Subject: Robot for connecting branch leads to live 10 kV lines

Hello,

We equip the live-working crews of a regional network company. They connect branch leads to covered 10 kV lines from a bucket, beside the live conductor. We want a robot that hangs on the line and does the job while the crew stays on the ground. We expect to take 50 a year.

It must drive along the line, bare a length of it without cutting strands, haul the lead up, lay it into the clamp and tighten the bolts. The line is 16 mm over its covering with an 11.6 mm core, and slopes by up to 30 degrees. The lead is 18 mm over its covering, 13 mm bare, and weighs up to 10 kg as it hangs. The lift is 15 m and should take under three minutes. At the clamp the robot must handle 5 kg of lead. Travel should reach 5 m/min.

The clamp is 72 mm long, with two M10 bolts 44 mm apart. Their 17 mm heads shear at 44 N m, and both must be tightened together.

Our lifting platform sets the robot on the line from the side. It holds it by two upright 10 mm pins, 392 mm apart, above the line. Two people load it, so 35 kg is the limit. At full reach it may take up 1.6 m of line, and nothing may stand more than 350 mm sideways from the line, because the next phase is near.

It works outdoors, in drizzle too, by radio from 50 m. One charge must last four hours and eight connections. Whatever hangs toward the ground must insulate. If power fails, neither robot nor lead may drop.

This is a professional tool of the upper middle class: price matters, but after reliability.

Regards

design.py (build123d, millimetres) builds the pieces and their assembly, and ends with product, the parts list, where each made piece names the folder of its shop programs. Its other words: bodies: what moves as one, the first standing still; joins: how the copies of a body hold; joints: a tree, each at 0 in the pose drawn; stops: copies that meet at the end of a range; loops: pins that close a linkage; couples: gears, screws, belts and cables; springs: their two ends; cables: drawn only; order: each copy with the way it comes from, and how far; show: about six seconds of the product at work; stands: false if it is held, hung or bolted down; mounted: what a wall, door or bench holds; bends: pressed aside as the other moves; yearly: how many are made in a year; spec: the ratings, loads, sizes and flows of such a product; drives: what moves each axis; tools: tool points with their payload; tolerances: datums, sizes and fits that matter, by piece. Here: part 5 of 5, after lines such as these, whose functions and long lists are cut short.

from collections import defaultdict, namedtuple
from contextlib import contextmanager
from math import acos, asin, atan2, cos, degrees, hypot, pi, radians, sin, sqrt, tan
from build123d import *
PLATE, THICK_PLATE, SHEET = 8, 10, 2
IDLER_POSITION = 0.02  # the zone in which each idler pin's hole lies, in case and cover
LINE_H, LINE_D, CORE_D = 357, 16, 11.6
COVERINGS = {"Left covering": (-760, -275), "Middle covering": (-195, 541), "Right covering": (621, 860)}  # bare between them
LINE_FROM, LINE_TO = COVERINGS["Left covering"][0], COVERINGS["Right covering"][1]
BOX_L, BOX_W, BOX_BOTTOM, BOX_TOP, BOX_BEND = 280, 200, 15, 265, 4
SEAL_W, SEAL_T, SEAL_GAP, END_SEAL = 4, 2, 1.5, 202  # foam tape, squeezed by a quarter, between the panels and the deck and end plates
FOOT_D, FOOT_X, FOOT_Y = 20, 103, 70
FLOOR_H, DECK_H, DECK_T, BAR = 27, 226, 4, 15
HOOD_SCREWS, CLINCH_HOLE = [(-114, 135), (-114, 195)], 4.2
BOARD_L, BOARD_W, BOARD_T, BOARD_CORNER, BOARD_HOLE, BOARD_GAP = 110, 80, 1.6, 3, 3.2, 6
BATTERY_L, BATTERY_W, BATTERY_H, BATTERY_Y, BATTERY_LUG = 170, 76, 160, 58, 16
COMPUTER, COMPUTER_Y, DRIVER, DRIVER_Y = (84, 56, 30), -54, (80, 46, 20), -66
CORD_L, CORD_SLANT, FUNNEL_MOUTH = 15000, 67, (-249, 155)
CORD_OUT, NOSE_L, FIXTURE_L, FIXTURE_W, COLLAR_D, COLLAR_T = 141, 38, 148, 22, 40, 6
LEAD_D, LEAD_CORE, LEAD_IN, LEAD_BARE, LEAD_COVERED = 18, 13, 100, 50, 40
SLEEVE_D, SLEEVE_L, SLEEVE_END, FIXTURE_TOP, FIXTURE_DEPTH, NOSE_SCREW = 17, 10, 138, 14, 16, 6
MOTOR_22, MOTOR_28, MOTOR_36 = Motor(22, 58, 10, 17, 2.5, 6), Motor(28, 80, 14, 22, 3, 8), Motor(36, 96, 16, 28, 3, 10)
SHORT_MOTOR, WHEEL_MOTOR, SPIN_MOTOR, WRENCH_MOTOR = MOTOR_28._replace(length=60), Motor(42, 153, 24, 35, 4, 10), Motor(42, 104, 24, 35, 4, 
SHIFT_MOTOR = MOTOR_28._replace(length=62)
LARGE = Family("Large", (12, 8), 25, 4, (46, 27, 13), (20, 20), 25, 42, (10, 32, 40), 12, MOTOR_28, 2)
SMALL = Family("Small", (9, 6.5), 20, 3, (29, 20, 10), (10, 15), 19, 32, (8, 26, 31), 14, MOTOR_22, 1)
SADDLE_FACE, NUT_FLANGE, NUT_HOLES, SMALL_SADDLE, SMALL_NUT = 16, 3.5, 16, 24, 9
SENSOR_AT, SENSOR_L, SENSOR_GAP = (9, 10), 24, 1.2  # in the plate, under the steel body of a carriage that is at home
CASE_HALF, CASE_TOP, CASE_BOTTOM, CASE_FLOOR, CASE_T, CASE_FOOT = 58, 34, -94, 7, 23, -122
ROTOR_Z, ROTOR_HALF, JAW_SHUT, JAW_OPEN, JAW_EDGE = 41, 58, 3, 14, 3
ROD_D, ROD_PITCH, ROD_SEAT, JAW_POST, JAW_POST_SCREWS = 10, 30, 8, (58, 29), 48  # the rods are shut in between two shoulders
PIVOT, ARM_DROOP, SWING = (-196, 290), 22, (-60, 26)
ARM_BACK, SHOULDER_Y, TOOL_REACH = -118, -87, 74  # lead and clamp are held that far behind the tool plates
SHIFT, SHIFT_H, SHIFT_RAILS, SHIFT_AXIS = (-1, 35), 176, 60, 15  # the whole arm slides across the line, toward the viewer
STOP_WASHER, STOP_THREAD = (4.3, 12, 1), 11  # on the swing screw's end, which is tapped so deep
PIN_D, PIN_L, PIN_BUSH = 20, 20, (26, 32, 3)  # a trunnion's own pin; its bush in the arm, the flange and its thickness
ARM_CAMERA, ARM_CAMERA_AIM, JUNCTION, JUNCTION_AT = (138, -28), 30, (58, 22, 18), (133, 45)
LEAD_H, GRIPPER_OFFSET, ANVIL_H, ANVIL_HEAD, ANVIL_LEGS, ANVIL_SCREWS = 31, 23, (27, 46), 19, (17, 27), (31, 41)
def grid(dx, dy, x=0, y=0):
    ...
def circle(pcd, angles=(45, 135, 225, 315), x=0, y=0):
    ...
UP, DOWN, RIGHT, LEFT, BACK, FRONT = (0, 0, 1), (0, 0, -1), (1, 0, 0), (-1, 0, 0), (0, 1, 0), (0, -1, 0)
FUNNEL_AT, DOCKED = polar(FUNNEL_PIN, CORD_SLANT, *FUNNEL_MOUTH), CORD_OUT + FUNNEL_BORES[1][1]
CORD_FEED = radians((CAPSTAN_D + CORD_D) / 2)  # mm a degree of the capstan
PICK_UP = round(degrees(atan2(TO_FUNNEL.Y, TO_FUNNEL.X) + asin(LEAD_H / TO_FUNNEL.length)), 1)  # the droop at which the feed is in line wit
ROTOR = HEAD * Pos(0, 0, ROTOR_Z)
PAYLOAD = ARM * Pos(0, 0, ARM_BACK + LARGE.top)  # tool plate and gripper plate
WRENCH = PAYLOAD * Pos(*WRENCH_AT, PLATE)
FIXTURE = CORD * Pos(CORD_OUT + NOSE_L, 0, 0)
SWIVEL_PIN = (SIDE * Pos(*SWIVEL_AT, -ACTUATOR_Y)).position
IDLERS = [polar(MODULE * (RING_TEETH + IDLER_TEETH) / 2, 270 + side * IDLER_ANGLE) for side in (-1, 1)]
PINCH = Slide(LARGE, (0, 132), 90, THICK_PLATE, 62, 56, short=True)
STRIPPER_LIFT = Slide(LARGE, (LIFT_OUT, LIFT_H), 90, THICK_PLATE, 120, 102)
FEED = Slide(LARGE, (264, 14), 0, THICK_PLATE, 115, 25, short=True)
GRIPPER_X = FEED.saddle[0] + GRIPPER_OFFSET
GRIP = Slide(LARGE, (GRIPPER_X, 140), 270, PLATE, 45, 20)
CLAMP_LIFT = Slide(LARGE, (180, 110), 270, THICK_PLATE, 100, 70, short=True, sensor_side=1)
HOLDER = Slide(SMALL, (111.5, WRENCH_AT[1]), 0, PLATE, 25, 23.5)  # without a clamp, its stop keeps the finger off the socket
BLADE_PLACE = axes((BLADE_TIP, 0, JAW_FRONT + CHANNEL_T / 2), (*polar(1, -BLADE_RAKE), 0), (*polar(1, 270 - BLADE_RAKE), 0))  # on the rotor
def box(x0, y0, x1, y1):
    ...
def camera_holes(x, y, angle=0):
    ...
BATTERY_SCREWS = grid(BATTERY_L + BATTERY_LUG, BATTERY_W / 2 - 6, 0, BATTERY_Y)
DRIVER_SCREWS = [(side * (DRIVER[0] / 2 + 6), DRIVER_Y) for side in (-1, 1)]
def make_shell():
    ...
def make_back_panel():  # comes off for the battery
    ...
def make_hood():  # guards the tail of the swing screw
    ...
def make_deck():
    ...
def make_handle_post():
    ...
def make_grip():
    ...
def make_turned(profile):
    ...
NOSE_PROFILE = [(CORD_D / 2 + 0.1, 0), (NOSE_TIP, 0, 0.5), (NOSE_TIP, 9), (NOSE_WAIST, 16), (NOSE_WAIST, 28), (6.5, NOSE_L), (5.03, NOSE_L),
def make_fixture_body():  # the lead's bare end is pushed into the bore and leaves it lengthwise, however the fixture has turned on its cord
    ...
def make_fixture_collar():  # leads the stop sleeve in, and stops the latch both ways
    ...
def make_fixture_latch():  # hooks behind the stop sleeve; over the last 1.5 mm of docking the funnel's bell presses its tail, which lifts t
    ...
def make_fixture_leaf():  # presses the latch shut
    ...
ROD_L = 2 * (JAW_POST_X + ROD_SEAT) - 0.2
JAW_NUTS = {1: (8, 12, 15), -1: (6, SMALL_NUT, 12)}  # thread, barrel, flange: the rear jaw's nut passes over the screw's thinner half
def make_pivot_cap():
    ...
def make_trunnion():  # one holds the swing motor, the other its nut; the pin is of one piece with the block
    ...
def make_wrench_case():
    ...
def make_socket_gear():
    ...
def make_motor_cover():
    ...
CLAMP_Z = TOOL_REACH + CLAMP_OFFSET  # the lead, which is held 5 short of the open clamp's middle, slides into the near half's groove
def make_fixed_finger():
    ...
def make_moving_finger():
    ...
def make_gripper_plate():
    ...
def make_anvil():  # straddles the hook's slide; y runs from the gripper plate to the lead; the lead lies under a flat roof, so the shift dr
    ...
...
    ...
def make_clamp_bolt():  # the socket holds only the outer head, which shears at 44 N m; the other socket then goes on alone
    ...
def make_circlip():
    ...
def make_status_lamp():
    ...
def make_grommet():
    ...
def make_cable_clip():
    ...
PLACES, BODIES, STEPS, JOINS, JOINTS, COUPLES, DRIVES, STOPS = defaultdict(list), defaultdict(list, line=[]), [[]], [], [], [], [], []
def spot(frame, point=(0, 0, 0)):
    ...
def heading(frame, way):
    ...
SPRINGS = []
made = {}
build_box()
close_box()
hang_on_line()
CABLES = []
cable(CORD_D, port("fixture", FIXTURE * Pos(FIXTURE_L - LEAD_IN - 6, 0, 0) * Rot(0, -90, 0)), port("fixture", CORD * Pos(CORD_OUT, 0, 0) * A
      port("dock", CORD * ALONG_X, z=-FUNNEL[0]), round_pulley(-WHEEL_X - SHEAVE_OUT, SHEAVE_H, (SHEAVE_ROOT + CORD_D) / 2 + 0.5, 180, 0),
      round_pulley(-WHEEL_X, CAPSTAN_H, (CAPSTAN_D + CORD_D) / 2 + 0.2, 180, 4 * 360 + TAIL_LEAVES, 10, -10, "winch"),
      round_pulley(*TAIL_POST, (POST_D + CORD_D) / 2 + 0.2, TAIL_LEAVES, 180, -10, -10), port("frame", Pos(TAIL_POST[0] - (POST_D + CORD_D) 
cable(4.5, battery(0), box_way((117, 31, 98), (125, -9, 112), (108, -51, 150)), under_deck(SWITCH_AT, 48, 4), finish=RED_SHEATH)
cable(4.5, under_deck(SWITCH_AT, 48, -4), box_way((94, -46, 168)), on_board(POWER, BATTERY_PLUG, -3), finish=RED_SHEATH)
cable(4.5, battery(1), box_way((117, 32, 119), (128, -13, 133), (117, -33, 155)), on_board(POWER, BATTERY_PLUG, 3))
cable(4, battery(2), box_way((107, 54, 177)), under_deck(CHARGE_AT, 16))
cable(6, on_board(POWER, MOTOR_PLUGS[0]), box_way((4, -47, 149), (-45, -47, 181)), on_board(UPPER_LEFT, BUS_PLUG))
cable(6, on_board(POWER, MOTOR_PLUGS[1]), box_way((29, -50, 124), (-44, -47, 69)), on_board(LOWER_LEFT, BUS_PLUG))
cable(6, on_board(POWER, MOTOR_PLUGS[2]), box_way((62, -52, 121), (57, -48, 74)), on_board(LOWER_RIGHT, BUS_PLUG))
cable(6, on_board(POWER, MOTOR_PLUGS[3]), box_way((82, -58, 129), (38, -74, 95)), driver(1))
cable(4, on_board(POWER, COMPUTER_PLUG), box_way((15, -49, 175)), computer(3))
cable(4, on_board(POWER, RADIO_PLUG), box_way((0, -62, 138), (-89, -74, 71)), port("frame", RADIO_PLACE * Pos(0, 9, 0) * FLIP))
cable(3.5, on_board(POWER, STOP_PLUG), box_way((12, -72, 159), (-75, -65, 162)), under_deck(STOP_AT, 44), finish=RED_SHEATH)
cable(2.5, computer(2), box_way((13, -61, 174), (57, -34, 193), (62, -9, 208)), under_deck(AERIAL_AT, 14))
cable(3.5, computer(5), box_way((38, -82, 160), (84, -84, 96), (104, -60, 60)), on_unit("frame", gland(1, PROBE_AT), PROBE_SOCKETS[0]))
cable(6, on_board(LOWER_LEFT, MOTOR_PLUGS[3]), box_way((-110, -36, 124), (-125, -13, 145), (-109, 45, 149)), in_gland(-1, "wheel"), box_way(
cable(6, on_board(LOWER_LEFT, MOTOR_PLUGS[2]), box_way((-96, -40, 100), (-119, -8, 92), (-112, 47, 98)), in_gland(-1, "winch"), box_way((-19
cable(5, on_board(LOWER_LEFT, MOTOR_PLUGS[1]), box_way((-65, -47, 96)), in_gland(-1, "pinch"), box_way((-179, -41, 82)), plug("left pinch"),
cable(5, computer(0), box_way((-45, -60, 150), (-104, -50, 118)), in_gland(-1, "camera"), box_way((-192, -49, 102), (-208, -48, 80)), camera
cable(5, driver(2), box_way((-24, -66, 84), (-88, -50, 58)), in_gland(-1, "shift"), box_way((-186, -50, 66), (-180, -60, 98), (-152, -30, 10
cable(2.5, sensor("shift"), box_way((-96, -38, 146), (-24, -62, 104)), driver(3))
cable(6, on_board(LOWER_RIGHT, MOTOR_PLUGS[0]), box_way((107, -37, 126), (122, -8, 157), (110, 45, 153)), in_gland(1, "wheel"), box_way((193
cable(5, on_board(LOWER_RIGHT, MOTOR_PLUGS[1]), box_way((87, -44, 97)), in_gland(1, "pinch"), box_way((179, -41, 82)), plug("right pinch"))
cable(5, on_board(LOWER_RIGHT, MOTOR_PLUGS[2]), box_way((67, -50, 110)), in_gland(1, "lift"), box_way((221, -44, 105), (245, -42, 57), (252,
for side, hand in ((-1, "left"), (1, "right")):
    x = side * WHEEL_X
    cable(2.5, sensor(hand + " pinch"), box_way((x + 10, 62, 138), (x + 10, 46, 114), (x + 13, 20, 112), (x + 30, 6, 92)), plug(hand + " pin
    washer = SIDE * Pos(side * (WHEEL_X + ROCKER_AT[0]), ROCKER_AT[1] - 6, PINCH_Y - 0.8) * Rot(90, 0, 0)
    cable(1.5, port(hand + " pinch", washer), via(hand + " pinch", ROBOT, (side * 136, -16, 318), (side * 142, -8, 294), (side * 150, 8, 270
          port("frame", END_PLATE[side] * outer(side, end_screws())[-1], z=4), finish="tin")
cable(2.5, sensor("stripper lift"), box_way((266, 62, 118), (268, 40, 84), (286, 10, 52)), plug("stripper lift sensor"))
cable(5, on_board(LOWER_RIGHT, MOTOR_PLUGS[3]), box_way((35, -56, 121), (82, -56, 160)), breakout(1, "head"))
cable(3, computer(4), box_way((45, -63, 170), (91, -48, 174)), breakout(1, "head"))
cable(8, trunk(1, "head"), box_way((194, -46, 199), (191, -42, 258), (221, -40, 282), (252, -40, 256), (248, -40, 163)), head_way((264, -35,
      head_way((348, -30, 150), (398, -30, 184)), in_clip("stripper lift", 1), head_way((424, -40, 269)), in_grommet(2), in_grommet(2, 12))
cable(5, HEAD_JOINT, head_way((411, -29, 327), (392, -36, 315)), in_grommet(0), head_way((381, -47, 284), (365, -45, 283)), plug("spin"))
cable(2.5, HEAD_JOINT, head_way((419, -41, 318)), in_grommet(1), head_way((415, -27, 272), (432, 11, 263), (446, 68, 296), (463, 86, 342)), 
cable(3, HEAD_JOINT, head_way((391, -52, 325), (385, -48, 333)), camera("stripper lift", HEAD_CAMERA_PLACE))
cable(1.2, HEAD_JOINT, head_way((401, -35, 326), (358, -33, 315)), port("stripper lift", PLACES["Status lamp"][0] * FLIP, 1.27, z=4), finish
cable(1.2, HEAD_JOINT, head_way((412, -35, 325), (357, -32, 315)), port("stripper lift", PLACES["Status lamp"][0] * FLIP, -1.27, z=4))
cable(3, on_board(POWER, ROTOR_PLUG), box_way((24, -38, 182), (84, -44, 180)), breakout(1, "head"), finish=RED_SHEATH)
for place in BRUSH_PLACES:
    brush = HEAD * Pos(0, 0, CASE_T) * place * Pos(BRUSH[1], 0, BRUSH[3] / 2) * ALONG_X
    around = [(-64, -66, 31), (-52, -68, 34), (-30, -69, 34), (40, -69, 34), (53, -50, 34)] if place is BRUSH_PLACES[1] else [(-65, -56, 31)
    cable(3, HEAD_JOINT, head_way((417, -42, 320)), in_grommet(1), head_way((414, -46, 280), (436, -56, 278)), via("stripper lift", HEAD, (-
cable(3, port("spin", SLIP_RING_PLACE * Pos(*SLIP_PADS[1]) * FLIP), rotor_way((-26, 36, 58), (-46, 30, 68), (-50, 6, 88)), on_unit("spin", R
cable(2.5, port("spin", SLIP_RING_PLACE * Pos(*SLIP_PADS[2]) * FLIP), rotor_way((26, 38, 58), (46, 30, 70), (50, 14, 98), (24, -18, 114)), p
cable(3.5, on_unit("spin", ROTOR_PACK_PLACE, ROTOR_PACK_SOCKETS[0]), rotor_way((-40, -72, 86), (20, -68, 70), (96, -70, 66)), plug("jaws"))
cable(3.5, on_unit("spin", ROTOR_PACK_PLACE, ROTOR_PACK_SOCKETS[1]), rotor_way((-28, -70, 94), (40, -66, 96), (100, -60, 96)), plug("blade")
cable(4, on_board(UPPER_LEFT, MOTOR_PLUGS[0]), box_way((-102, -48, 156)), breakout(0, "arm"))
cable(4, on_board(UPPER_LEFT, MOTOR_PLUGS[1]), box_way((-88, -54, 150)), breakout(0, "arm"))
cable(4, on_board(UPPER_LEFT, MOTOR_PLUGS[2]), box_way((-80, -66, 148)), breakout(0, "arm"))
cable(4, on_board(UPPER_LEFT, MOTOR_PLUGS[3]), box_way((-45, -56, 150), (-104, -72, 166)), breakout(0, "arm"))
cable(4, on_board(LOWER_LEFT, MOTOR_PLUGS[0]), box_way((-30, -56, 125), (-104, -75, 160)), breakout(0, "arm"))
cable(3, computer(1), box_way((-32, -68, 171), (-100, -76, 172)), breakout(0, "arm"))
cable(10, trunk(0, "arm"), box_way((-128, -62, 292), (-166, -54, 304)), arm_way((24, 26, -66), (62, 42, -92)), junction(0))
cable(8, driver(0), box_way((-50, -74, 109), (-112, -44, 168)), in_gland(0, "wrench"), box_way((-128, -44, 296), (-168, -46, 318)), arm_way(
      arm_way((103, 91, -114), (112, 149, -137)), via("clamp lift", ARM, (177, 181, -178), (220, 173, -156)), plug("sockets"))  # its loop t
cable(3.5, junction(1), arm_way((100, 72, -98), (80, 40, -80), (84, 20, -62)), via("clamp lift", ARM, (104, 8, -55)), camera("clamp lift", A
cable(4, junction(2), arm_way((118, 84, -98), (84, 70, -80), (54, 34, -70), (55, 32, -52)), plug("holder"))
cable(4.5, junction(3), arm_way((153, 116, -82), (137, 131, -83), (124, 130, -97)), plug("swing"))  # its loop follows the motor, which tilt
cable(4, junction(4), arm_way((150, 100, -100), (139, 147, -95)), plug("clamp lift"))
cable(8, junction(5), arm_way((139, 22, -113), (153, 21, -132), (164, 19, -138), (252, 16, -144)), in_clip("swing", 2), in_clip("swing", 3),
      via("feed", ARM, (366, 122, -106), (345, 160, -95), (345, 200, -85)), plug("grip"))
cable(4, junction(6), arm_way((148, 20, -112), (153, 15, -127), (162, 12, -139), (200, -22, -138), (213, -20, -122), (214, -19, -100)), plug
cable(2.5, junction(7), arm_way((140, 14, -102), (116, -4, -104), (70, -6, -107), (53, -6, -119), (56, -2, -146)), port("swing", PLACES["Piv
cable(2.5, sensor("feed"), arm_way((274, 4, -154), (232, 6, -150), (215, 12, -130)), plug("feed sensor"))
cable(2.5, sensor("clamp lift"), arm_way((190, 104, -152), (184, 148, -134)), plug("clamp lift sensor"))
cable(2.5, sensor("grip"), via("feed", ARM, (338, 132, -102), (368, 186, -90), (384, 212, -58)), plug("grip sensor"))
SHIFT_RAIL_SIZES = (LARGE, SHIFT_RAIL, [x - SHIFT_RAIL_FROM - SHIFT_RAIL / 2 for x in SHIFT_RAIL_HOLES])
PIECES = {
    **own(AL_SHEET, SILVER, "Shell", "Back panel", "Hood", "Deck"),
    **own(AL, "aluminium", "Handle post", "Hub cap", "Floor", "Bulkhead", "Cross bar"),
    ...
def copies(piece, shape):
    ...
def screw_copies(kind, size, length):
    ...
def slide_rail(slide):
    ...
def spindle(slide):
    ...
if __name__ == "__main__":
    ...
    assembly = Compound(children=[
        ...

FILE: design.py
        *copies("Socket gear", make_socket_gear()),  # Socket gear
        *copies("Wrench case", make_wrench_case()),  # Wrench case
        *copies("Fixed finger", make_fixed_finger()),  # Fixed finger
        *copies("Moving finger", make_moving_finger()),  # Moving finger
        *copies("Motor cover", make_motor_cover()),  # Motor cover
        *copies("Gripper plate", make_gripper_plate()),  # Gripper plate
        *copies("Anvil", make_anvil()),  # Anvil
        *copies("Hook hanger", make_hook_hanger()),  # Hook hanger
        *copies("Hook", make_hook()),  # Hook
        *copies("Pivot cap", make_pivot_cap()),  # Pivot cap
        *copies("Trunnion", make_trunnion()),  # Trunnion
        *copies("Deck", make_deck()),  # Deck
        *copies("Handle post", make_handle_post()),  # Handle post
        *copies("Grip", make_grip()),  # Grip
        *copies("Shell", make_shell()),  # Shell
        *copies("Hood", make_hood()),  # Hood
        *copies("Back panel", make_back_panel()),  # Back panel
        *copies("Fixture body", make_fixture_body()),  # Fixture body
        *copies("Fixture nose", make_turned(NOSE_PROFILE)),  # Fixture nose
        *copies("Fixture collar", make_fixture_collar()),  # Fixture collar
        *copies("Fixture latch", make_fixture_latch()),  # Fixture latch
        *copies("Fixture leaf", make_fixture_leaf()),  # Fixture leaf
        *copies("Standoff M3", make_standoff(3, BOARD_GAP)),  # Standoff M3
        *copies("Cable gland", make_gland()),  # Cable gland
        *copies("Gland nut", make_panel_nut(16)),  # Gland nut
        *copies("Deck seal", make_seal(BOX_L)),  # Deck seal
        *copies("End seal", make_seal(END_SEAL)),  # End seal
        *copies("Shift rail", make_rail(*SHIFT_RAIL_SIZES)),  # Shift rail
        *copies("Shift motor", make_gear_motor(SHIFT_MOTOR)),  # Shift motor
        *copies("Shift screw", make_lead_screw(8, SHIFT_SCREW_L)),  # Shift screw
        *copies("Radio", make_radio()),  # Radio
        *copies("Potential sensor", make_potential_sensor()),  # Potential sensor
        *copies("Large carriage", make_carriage(LARGE)),  # Large carriage
        *copies("Pinch rail", slide_rail(PINCH)),  # Pinch rail
        *copies("Large slide motor", make_gear_motor(MOTOR_28, sensor=True)),  # Large slide motor
        *copies("Pinch screw", spindle(PINCH)),  # Pinch screw
        *copies("Home sensor", make_turned([(0, -SENSOR_L), (2.5, -SENSOR_L, 0.5), (2.5, 0), (0, 0)])),  # Home sensor
        *copies("Sensor nut", make_panel_nut(5, 1, 2.5)),  # Sensor nut
        *copies("Large nut", make_flanged_nut(8, 10.2, 22, NUT_FLANGE, 10, circle(NUT_HOLES, (0, 180)), 3.4)),  # Large nut
        *copies("Shoulder screw 8x30", make_shoulder_screw(8, 30)),  # Shoulder screw 8x30
        *copies("Washer M6", make_tube(6.4, 12, 0, 1.6)),  # Washer M6
        *copies("Dowel 5x16", make_dowel(5, 16)),  # Dowel 5x16
        *copies("Dowel 8x20", make_dowel(8, 20)),  # Dowel 8x20
        *copies("Bearing 6903 inner", make_inner_ring(6903)),  # Bearing 6903 inner
        *copies("Bearing 6903 outer", make_outer_ring(6903)),  # Bearing 6903 outer
        *copies("Wheel motor", make_gear_motor(WHEEL_MOTOR)),  # Wheel motor
        *copies("Wheel motor shaft", make_keyed_shaft(10, 28)),  # Wheel motor shaft
        *copies("Thumb screw", make_thumb_screw()),  # Thumb screw
        *copies("Shoulder screw 8x40", make_shoulder_screw(8, 40)),  # Shoulder screw 8x40
        *copies("Dowel 8x70", make_dowel(8, 70)),  # Dowel 8x70
        *copies("Camera", make_camera()),  # Camera
        *copies("Stripper lift rail", slide_rail(STRIPPER_LIFT)),  # Stripper lift rail
        *copies("Stripper lift screw", spindle(STRIPPER_LIFT)),  # Stripper lift screw
        *copies("Cable clip", make_cable_clip()),  # Cable clip
        *copies("Spin motor", make_gear_motor(SPIN_MOTOR)),  # Spin motor
        *copies("Spin motor shaft", make_keyed_shaft(10, 22)),  # Spin motor shaft
        *copies("Dowel 8x30", make_dowel(8, 30)),  # Dowel 8x30
        *copies("Bush 8x6", make_bush(8, 6)),  # Bush 8x6
        *copies("Insert M4", make_tube(4, 5, -8, 0)),  # Insert M4
        *copies("Grommet", make_grommet()),  # Grommet
        *copies("Status lamp", make_status_lamp()),  # Status lamp
        *copies("Tapping screw", make_turned([(0, -9.5), (0.3, -9.5), (1.45, -7.2), (1.45, 0), (2.75, 0), (2.75, 2.4, 1), (0, 2.4)])),  # Tapping screw
        *copies("Small carriage", make_carriage(SMALL)),  # Small carriage
        *copies("Jaw motor", make_gear_motor(SHORT_MOTOR)),  # Jaw motor
        *copies("Jaw screw", make_jaw_screw()),  # Jaw screw
        *copies("Jaw nut", make_sleeve_nut(*JAW_NUTS[1])),  # Jaw nut
        *copies("Jaw rod", make_turned([(0, 0), (ROD_D / 2, 0, 0.5), (ROD_D / 2, ROD_L, 0.5), (0, ROD_L)])),  # Jaw rod
        *copies("Rod bush", make_tube(ROD_D + 0.03, ROD_D + 2, -30, 0)),  # Rod bush
        *copies("Brush block", make_brush_block()),  # Brush block
        *copies("Small nut", make_sleeve_nut(6, SMALL_NUT, 12)),  # Small nut
        *copies("Left-hand nut", make_sleeve_nut(*JAW_NUTS[-1])),  # Left-hand nut
        *copies("Rotor pack", make_rotor_pack()),  # Rotor pack
        *copies("Small slide motor", make_gear_motor(MOTOR_22)),  # Small slide motor
        *copies("Blade screw", make_lead_screw(6, BLADE_SCREW_L)),  # Blade screw
        *copies("Encoder magnet", make_turned(box(0, 0, 3, 2.5))),  # Encoder magnet
        *copies("Bearing 6804 inner", make_inner_ring(6804)),  # Bearing 6804 inner
        *copies("Bearing 6804 outer", make_outer_ring(6804)),  # Bearing 6804 outer
        *copies("Feed rail", slide_rail(FEED)),  # Feed rail
        *copies("Feed screw", spindle(FEED)),  # Feed screw
        *copies("Clamp lift rail", slide_rail(CLAMP_LIFT)),  # Clamp lift rail
        *copies("Short slide motor", make_gear_motor(SHORT_MOTOR, sensor=True)),  # Short slide motor
        *copies("Clamp lift screw", spindle(CLAMP_LIFT)),  # Clamp lift screw
        *copies("Junction box", make_unit(JUNCTION, camera_holes(0, 0), 3, JUNCTION_SOCKETS, socket_d=12)),  # Junction box
        *copies("Holder rail", slide_rail(HOLDER)),  # Holder rail
        *copies("Holder screw", spindle(HOLDER)),  # Holder screw
        *copies("Wrench motor", make_gear_motor(WRENCH_MOTOR)),  # Wrench motor
        *copies("Wrench motor shaft", make_keyed_shaft(WRENCH_MOTOR.shaft, 30)),  # Wrench motor shaft
        *copies("Dowel 4x16", make_dowel(4, 16)),  # Dowel 4x16
        *copies("Bush 14x8", make_bush(14, 8)),  # Bush 14x8
        *copies("Bush 25x6", make_bush(25, 6)),  # Bush 25x6
        *copies("Socket", make_socket()),  # Socket
        *copies("Dowel 3x16", make_dowel(3, 16)),  # Dowel 3x16
        *copies("Clamp bolt", make_clamp_bolt()),  # Clamp bolt
        *copies("Clamp", make_clamp()),  # Clamp
        *copies("Dowel 4x12", make_dowel(4, 12)),  # Dowel 4x12
        *copies("Grip rail", slide_rail(GRIP)),  # Grip rail
        *copies("Grip screw", spindle(GRIP)),  # Grip screw
        *copies("Circlip", make_circlip()),  # Circlip
        *copies("Swing encoder", make_dowel(20, 6)),  # Swing encoder
        *copies("Swing motor", make_gear_motor(MOTOR_36)),  # Swing motor
        *copies("Swing screw", make_swing_screw()),  # Swing screw
        *copies("Stop washer", make_tube(*STOP_WASHER[:2], 0, STOP_WASHER[2])),  # Stop washer
        *copies("Swing nut", make_flanged_nut(10, 15.96, 36, 5, 18, circle(MOTOR_36.pcd), 3)),  # Swing nut
        *copies("Trunnion bush", make_flanged_nut(PIN_D + 0.02, *PIN_BUSH, PIN_L - PIN_BUSH[2], [], 0)),  # Trunnion bush
        *copies("Retaining washer", make_tube(6.4, 25, 0, 1.5)),  # Retaining washer
        *copies("Wrench driver", make_lugged(DRIVER, [(x, y - DRIVER_Y) for x, y in DRIVER_SCREWS], 12, DRIVER_SOCKETS)),  # Wrench driver
        *copies("Battery", make_lugged((BATTERY_L, BATTERY_W, BATTERY_H), [(x, y - BATTERY_Y) for x, y in BATTERY_SCREWS], BATTERY_LUG, BATTERY_SOCKETS)),  # Battery
        *copies("Computer", make_unit(COMPUTER, grid(COMPUTER[0] - 14, COMPUTER[1] - 14), 4, COMPUTER_SOCKETS)),  # Computer
        *copies("Stop button", make_panel_part(22, 44, [(14, 0), (14, 6), (9, 6), (9, 16), (15, 16), (15, 28, 4), (0, 28)])),  # Stop button
        *copies("Panel nut M22", make_panel_nut(22)),  # Panel nut M22
        *copies("Main switch", make_main_switch()),  # Main switch
        *copies("Charging socket", make_panel_part(16, 16, [(10, 0), (10, 9, 1), (0, 9)])),  # Charging socket
        *copies("Panel nut M16", make_panel_nut(16)),  # Panel nut M16
        *copies("Aerial", make_panel_part(6, 14, [(5, 0), (5, 20), (3.5, 24), (3, 72, 1), (0, 72)])),  # Aerial
        *copies("Panel nut M6", make_panel_nut(6)),  # Panel nut M6
        *copies("Standoff M4", make_standoff(4, FLOOR_H - BOX_BOTTOM - SHEET)),  # Standoff M4
        *copies("Clinch nut", make_turned([(1.5, -0.9), (CLINCH_HOLE / 2, -0.9), (CLINCH_HOLE / 2, 0), (3.15, 0), (3.15, 1.5), (1.5, 1.5)])),  # Clinch nut
        *copies("Foot", make_turned([(2.2, 0), (FOOT_D / 2, 0), (8.5, BOX_BOTTOM, 1.2), (4.5, BOX_BOTTOM), (4.5, 6), (2.2, 6)])),  # Foot
        *copies("Set screw", make_set_screw(3, 6)),  # Set screw
        *copies("Dowel 3x20", make_dowel(3, 20)),  # Dowel 3x20
        *copies("Lead", make_turned(box(0, FIXTURE_L - LEAD_IN, LEAD_CORE / 2, FIXTURE_L + LEAD_BARE + LEAD_COVERED))),  # Lead
        *copies("Lead covering", make_tube(LEAD_CORE, LEAD_D, FIXTURE_L + LEAD_BARE, FIXTURE_L + LEAD_BARE + LEAD_COVERED)),  # Lead covering
        *copies("Stop sleeve", make_tube(LEAD_CORE, SLEEVE_D, -SLEEVE_L, 0)),  # Stop sleeve
        *copies("Conductor", make_turned(box(0, LINE_FROM, CORE_D / 2, LINE_TO))),  # Conductor
        *copies("Left covering", make_tube(CORE_D, LINE_D, *COVERINGS["Left covering"])),  # Left covering
        *copies("Middle covering", make_tube(CORE_D, LINE_D, *COVERINGS["Middle covering"])),  # Middle covering
        *copies("Right covering", make_tube(CORE_D, LINE_D, *COVERINGS["Right covering"])),  # Right covering
        *screw_copies("Button", 3, 5),  # Button screw M3x5
        *screw_copies("Button", 3, 6),  # Button screw M3x6
        *screw_copies("Button", 3, 8),  # Button screw M3x8
        *screw_copies("Button", 3, 10),  # Button screw M3x10
        *screw_copies("Button", 4, 10),  # Button screw M4x10
        *screw_copies("Button", 4, 12),  # Button screw M4x12
        *screw_copies("Button", 6, 12),  # Button screw M6x12
        *screw_copies("Button", 6, 20),  # Button screw M6x20
        *screw_copies("Cap", 2.5, 8),  # Cap screw M2.5x8
        *screw_copies("Cap", 3, 10),  # Cap screw M3x10
        *screw_copies("Cap", 3, 12),  # Cap screw M3x12
        *screw_copies("Cap", 3, 16),  # Cap screw M3x16
        *screw_copies("Cap", 3, 20),  # Cap screw M3x20
        *screw_copies("Cap", 3, 35),  # Cap screw M3x35
        *screw_copies("Cap", 3, 40),  # Cap screw M3x40
        *screw_copies("Cap", 4, 6),  # Cap screw M4x6
        *screw_copies("Cap", 4, 12),  # Cap screw M4x12
        *screw_copies("Cap", 4, 14),  # Cap screw M4x14
        *screw_copies("Cap", 4, 16),  # Cap screw M4x16
        *screw_copies("Cap", 4, 18),  # Cap screw M4x18
        *screw_copies("Cap", 4, 30),  # Cap screw M4x30
        *screw_copies("Cap", 4, 40),  # Cap screw M4x40
        *screw_copies("Cap", 5, 16),  # Cap screw M5x16
        *screw_copies("Cap", 5, 20),  # Cap screw M5x20
        *screw_copies("Cap", 5, 30),  # Cap screw M5x30
        *screw_copies("Sunk", 3, 8),  # Sunk screw M3x8
        *screw_copies("Sunk", 3, 10),  # Sunk screw M3x10
        *screw_copies("Sunk", 3, 14),  # Sunk screw M3x14
        *screw_copies("Sunk", 3, 16),  # Sunk screw M3x16
        *screw_copies("Sunk", 4, 14),  # Sunk screw M4x14
        *screw_copies("Sunk", 4, 16),  # Sunk screw M4x16
        *screw_copies("Sunk", 4, 18),  # Sunk screw M4x18
        *screw_copies("Sunk", 4, 40),  # Sunk screw M4x40
        *screw_copies("Sunk", 5, 16),  # Sunk screw M5x16
    ])

product = {
    "name": "Live-line lead-connecting robot",
    "yearly": 50,
    "pieces": PIECES,
    "bodies": dict(BODIES),
    "joins": JOINS,
    "joints": JOINTS,
    "stops": STOPS,
    "springs": SPRINGS,
    "bends": made["bends"],
    "loops": [{"between": ["swivel", "shift"], "at": list(SWIVEL_PIN), "axis": [0, 1, 0]}],
    "couples": COUPLES,
    "drives": DRIVES,
    "tools": [{"on": "Hook-1", "at": spot(PAYLOAD, (GRIPPER_X, LEAD_H, PLATE + TOOL_REACH)), "payload_kg": 5},
              {"on": "Fixed finger-1", "at": spot(WRENCH, (0, 0, CLAMP_Z)), "payload_kg": 0.5},
              {"on": "Blade-1", "at": spot(ROTOR * BLADE_PLACE), "payload_kg": 0.5},
              {"on": "Fixture body-1", "at": spot(FIXTURE), "payload_kg": 10}],

    "cables": CABLES,
    "tolerances": {piece: {"general": "ISO 2768-mK", "features": [{"at": [round(x, 3), round(y, 3), CASE_FLOOR / 2], "size": "H7", "position": IDLER_POSITION} for x, y in IDLERS]}
                   for piece in ("Gear case", "Gear cover")},
    "order": STEPS[0],
    "show": [{"move": {"travel": 16}, "seconds": 0.2},
             {"move": {"blade": 2.4}, "seconds": 0.2},
             {"move": {"spin": 720, "travel": 0}, "seconds": 1, "steady": True},
             {"move": {"blade": 0, "jaws": -JAW_OPEN}, "seconds": 0.3},
             {"move": {"stripper lift": -100, "dock": PICK_UP - CORD_SLANT, "winch": round((DOCKED - 2) / CORD_FEED), "shift": SHIFT[1], "swing": -20}, "seconds": 0.8},
             {"move": {"swing": ARM_DROOP - PICK_UP, "clamp lift": -CLAMP_LIFT.drawn, "feed": -17.5, "grip": GRIP.stroke - GRIP.drawn}, "seconds": 0.8},
             {"move": {"shift": 6}, "seconds": 0.3},
             {"move": {"grip": HOOK_SHUT}, "seconds": 0.3},
             {"move": {"latch": 2}, "seconds": 0.2},
             {"move": {"grip": 0, "latch": 0}, "seconds": 0.2},
             {"move": {"shift": SHIFT[1]}, "seconds": 0.2},
             {"move": {"swing": -20, "feed": 88}, "seconds": 0.5},
             {"move": {"swing": 10, "feed": -FEED.drawn, "grip": HOOK_SHUT, "clamp lift": 23, "shift": 11, "travel": 192}, "seconds": 0.9},
             {"move": {"swing": ARM_DROOP}, "seconds": 0.3},
             {"move": {"shift": 4}, "seconds": 0.2},
             {"move": {"sockets": 720}, "seconds": 0.7, "steady": True}],
    "stands": False,
    "mounted": ["Conductor-1"],
    "spec": {"grams": 30800,
             "volts": 24,
             "loads": [{"on": "Fixture collar-1", "newtons": 100, "way": heading(FIXTURE, RIGHT)}, {"on": "Hook-1", "newtons": 50, "way": list(DOWN)},
                       {"joint": "sockets", "newton_metres": 44}, {"joint": "outer socket", "newton_metres": 44}, {"joint": "spin", "newton_metres": 10}]},
}
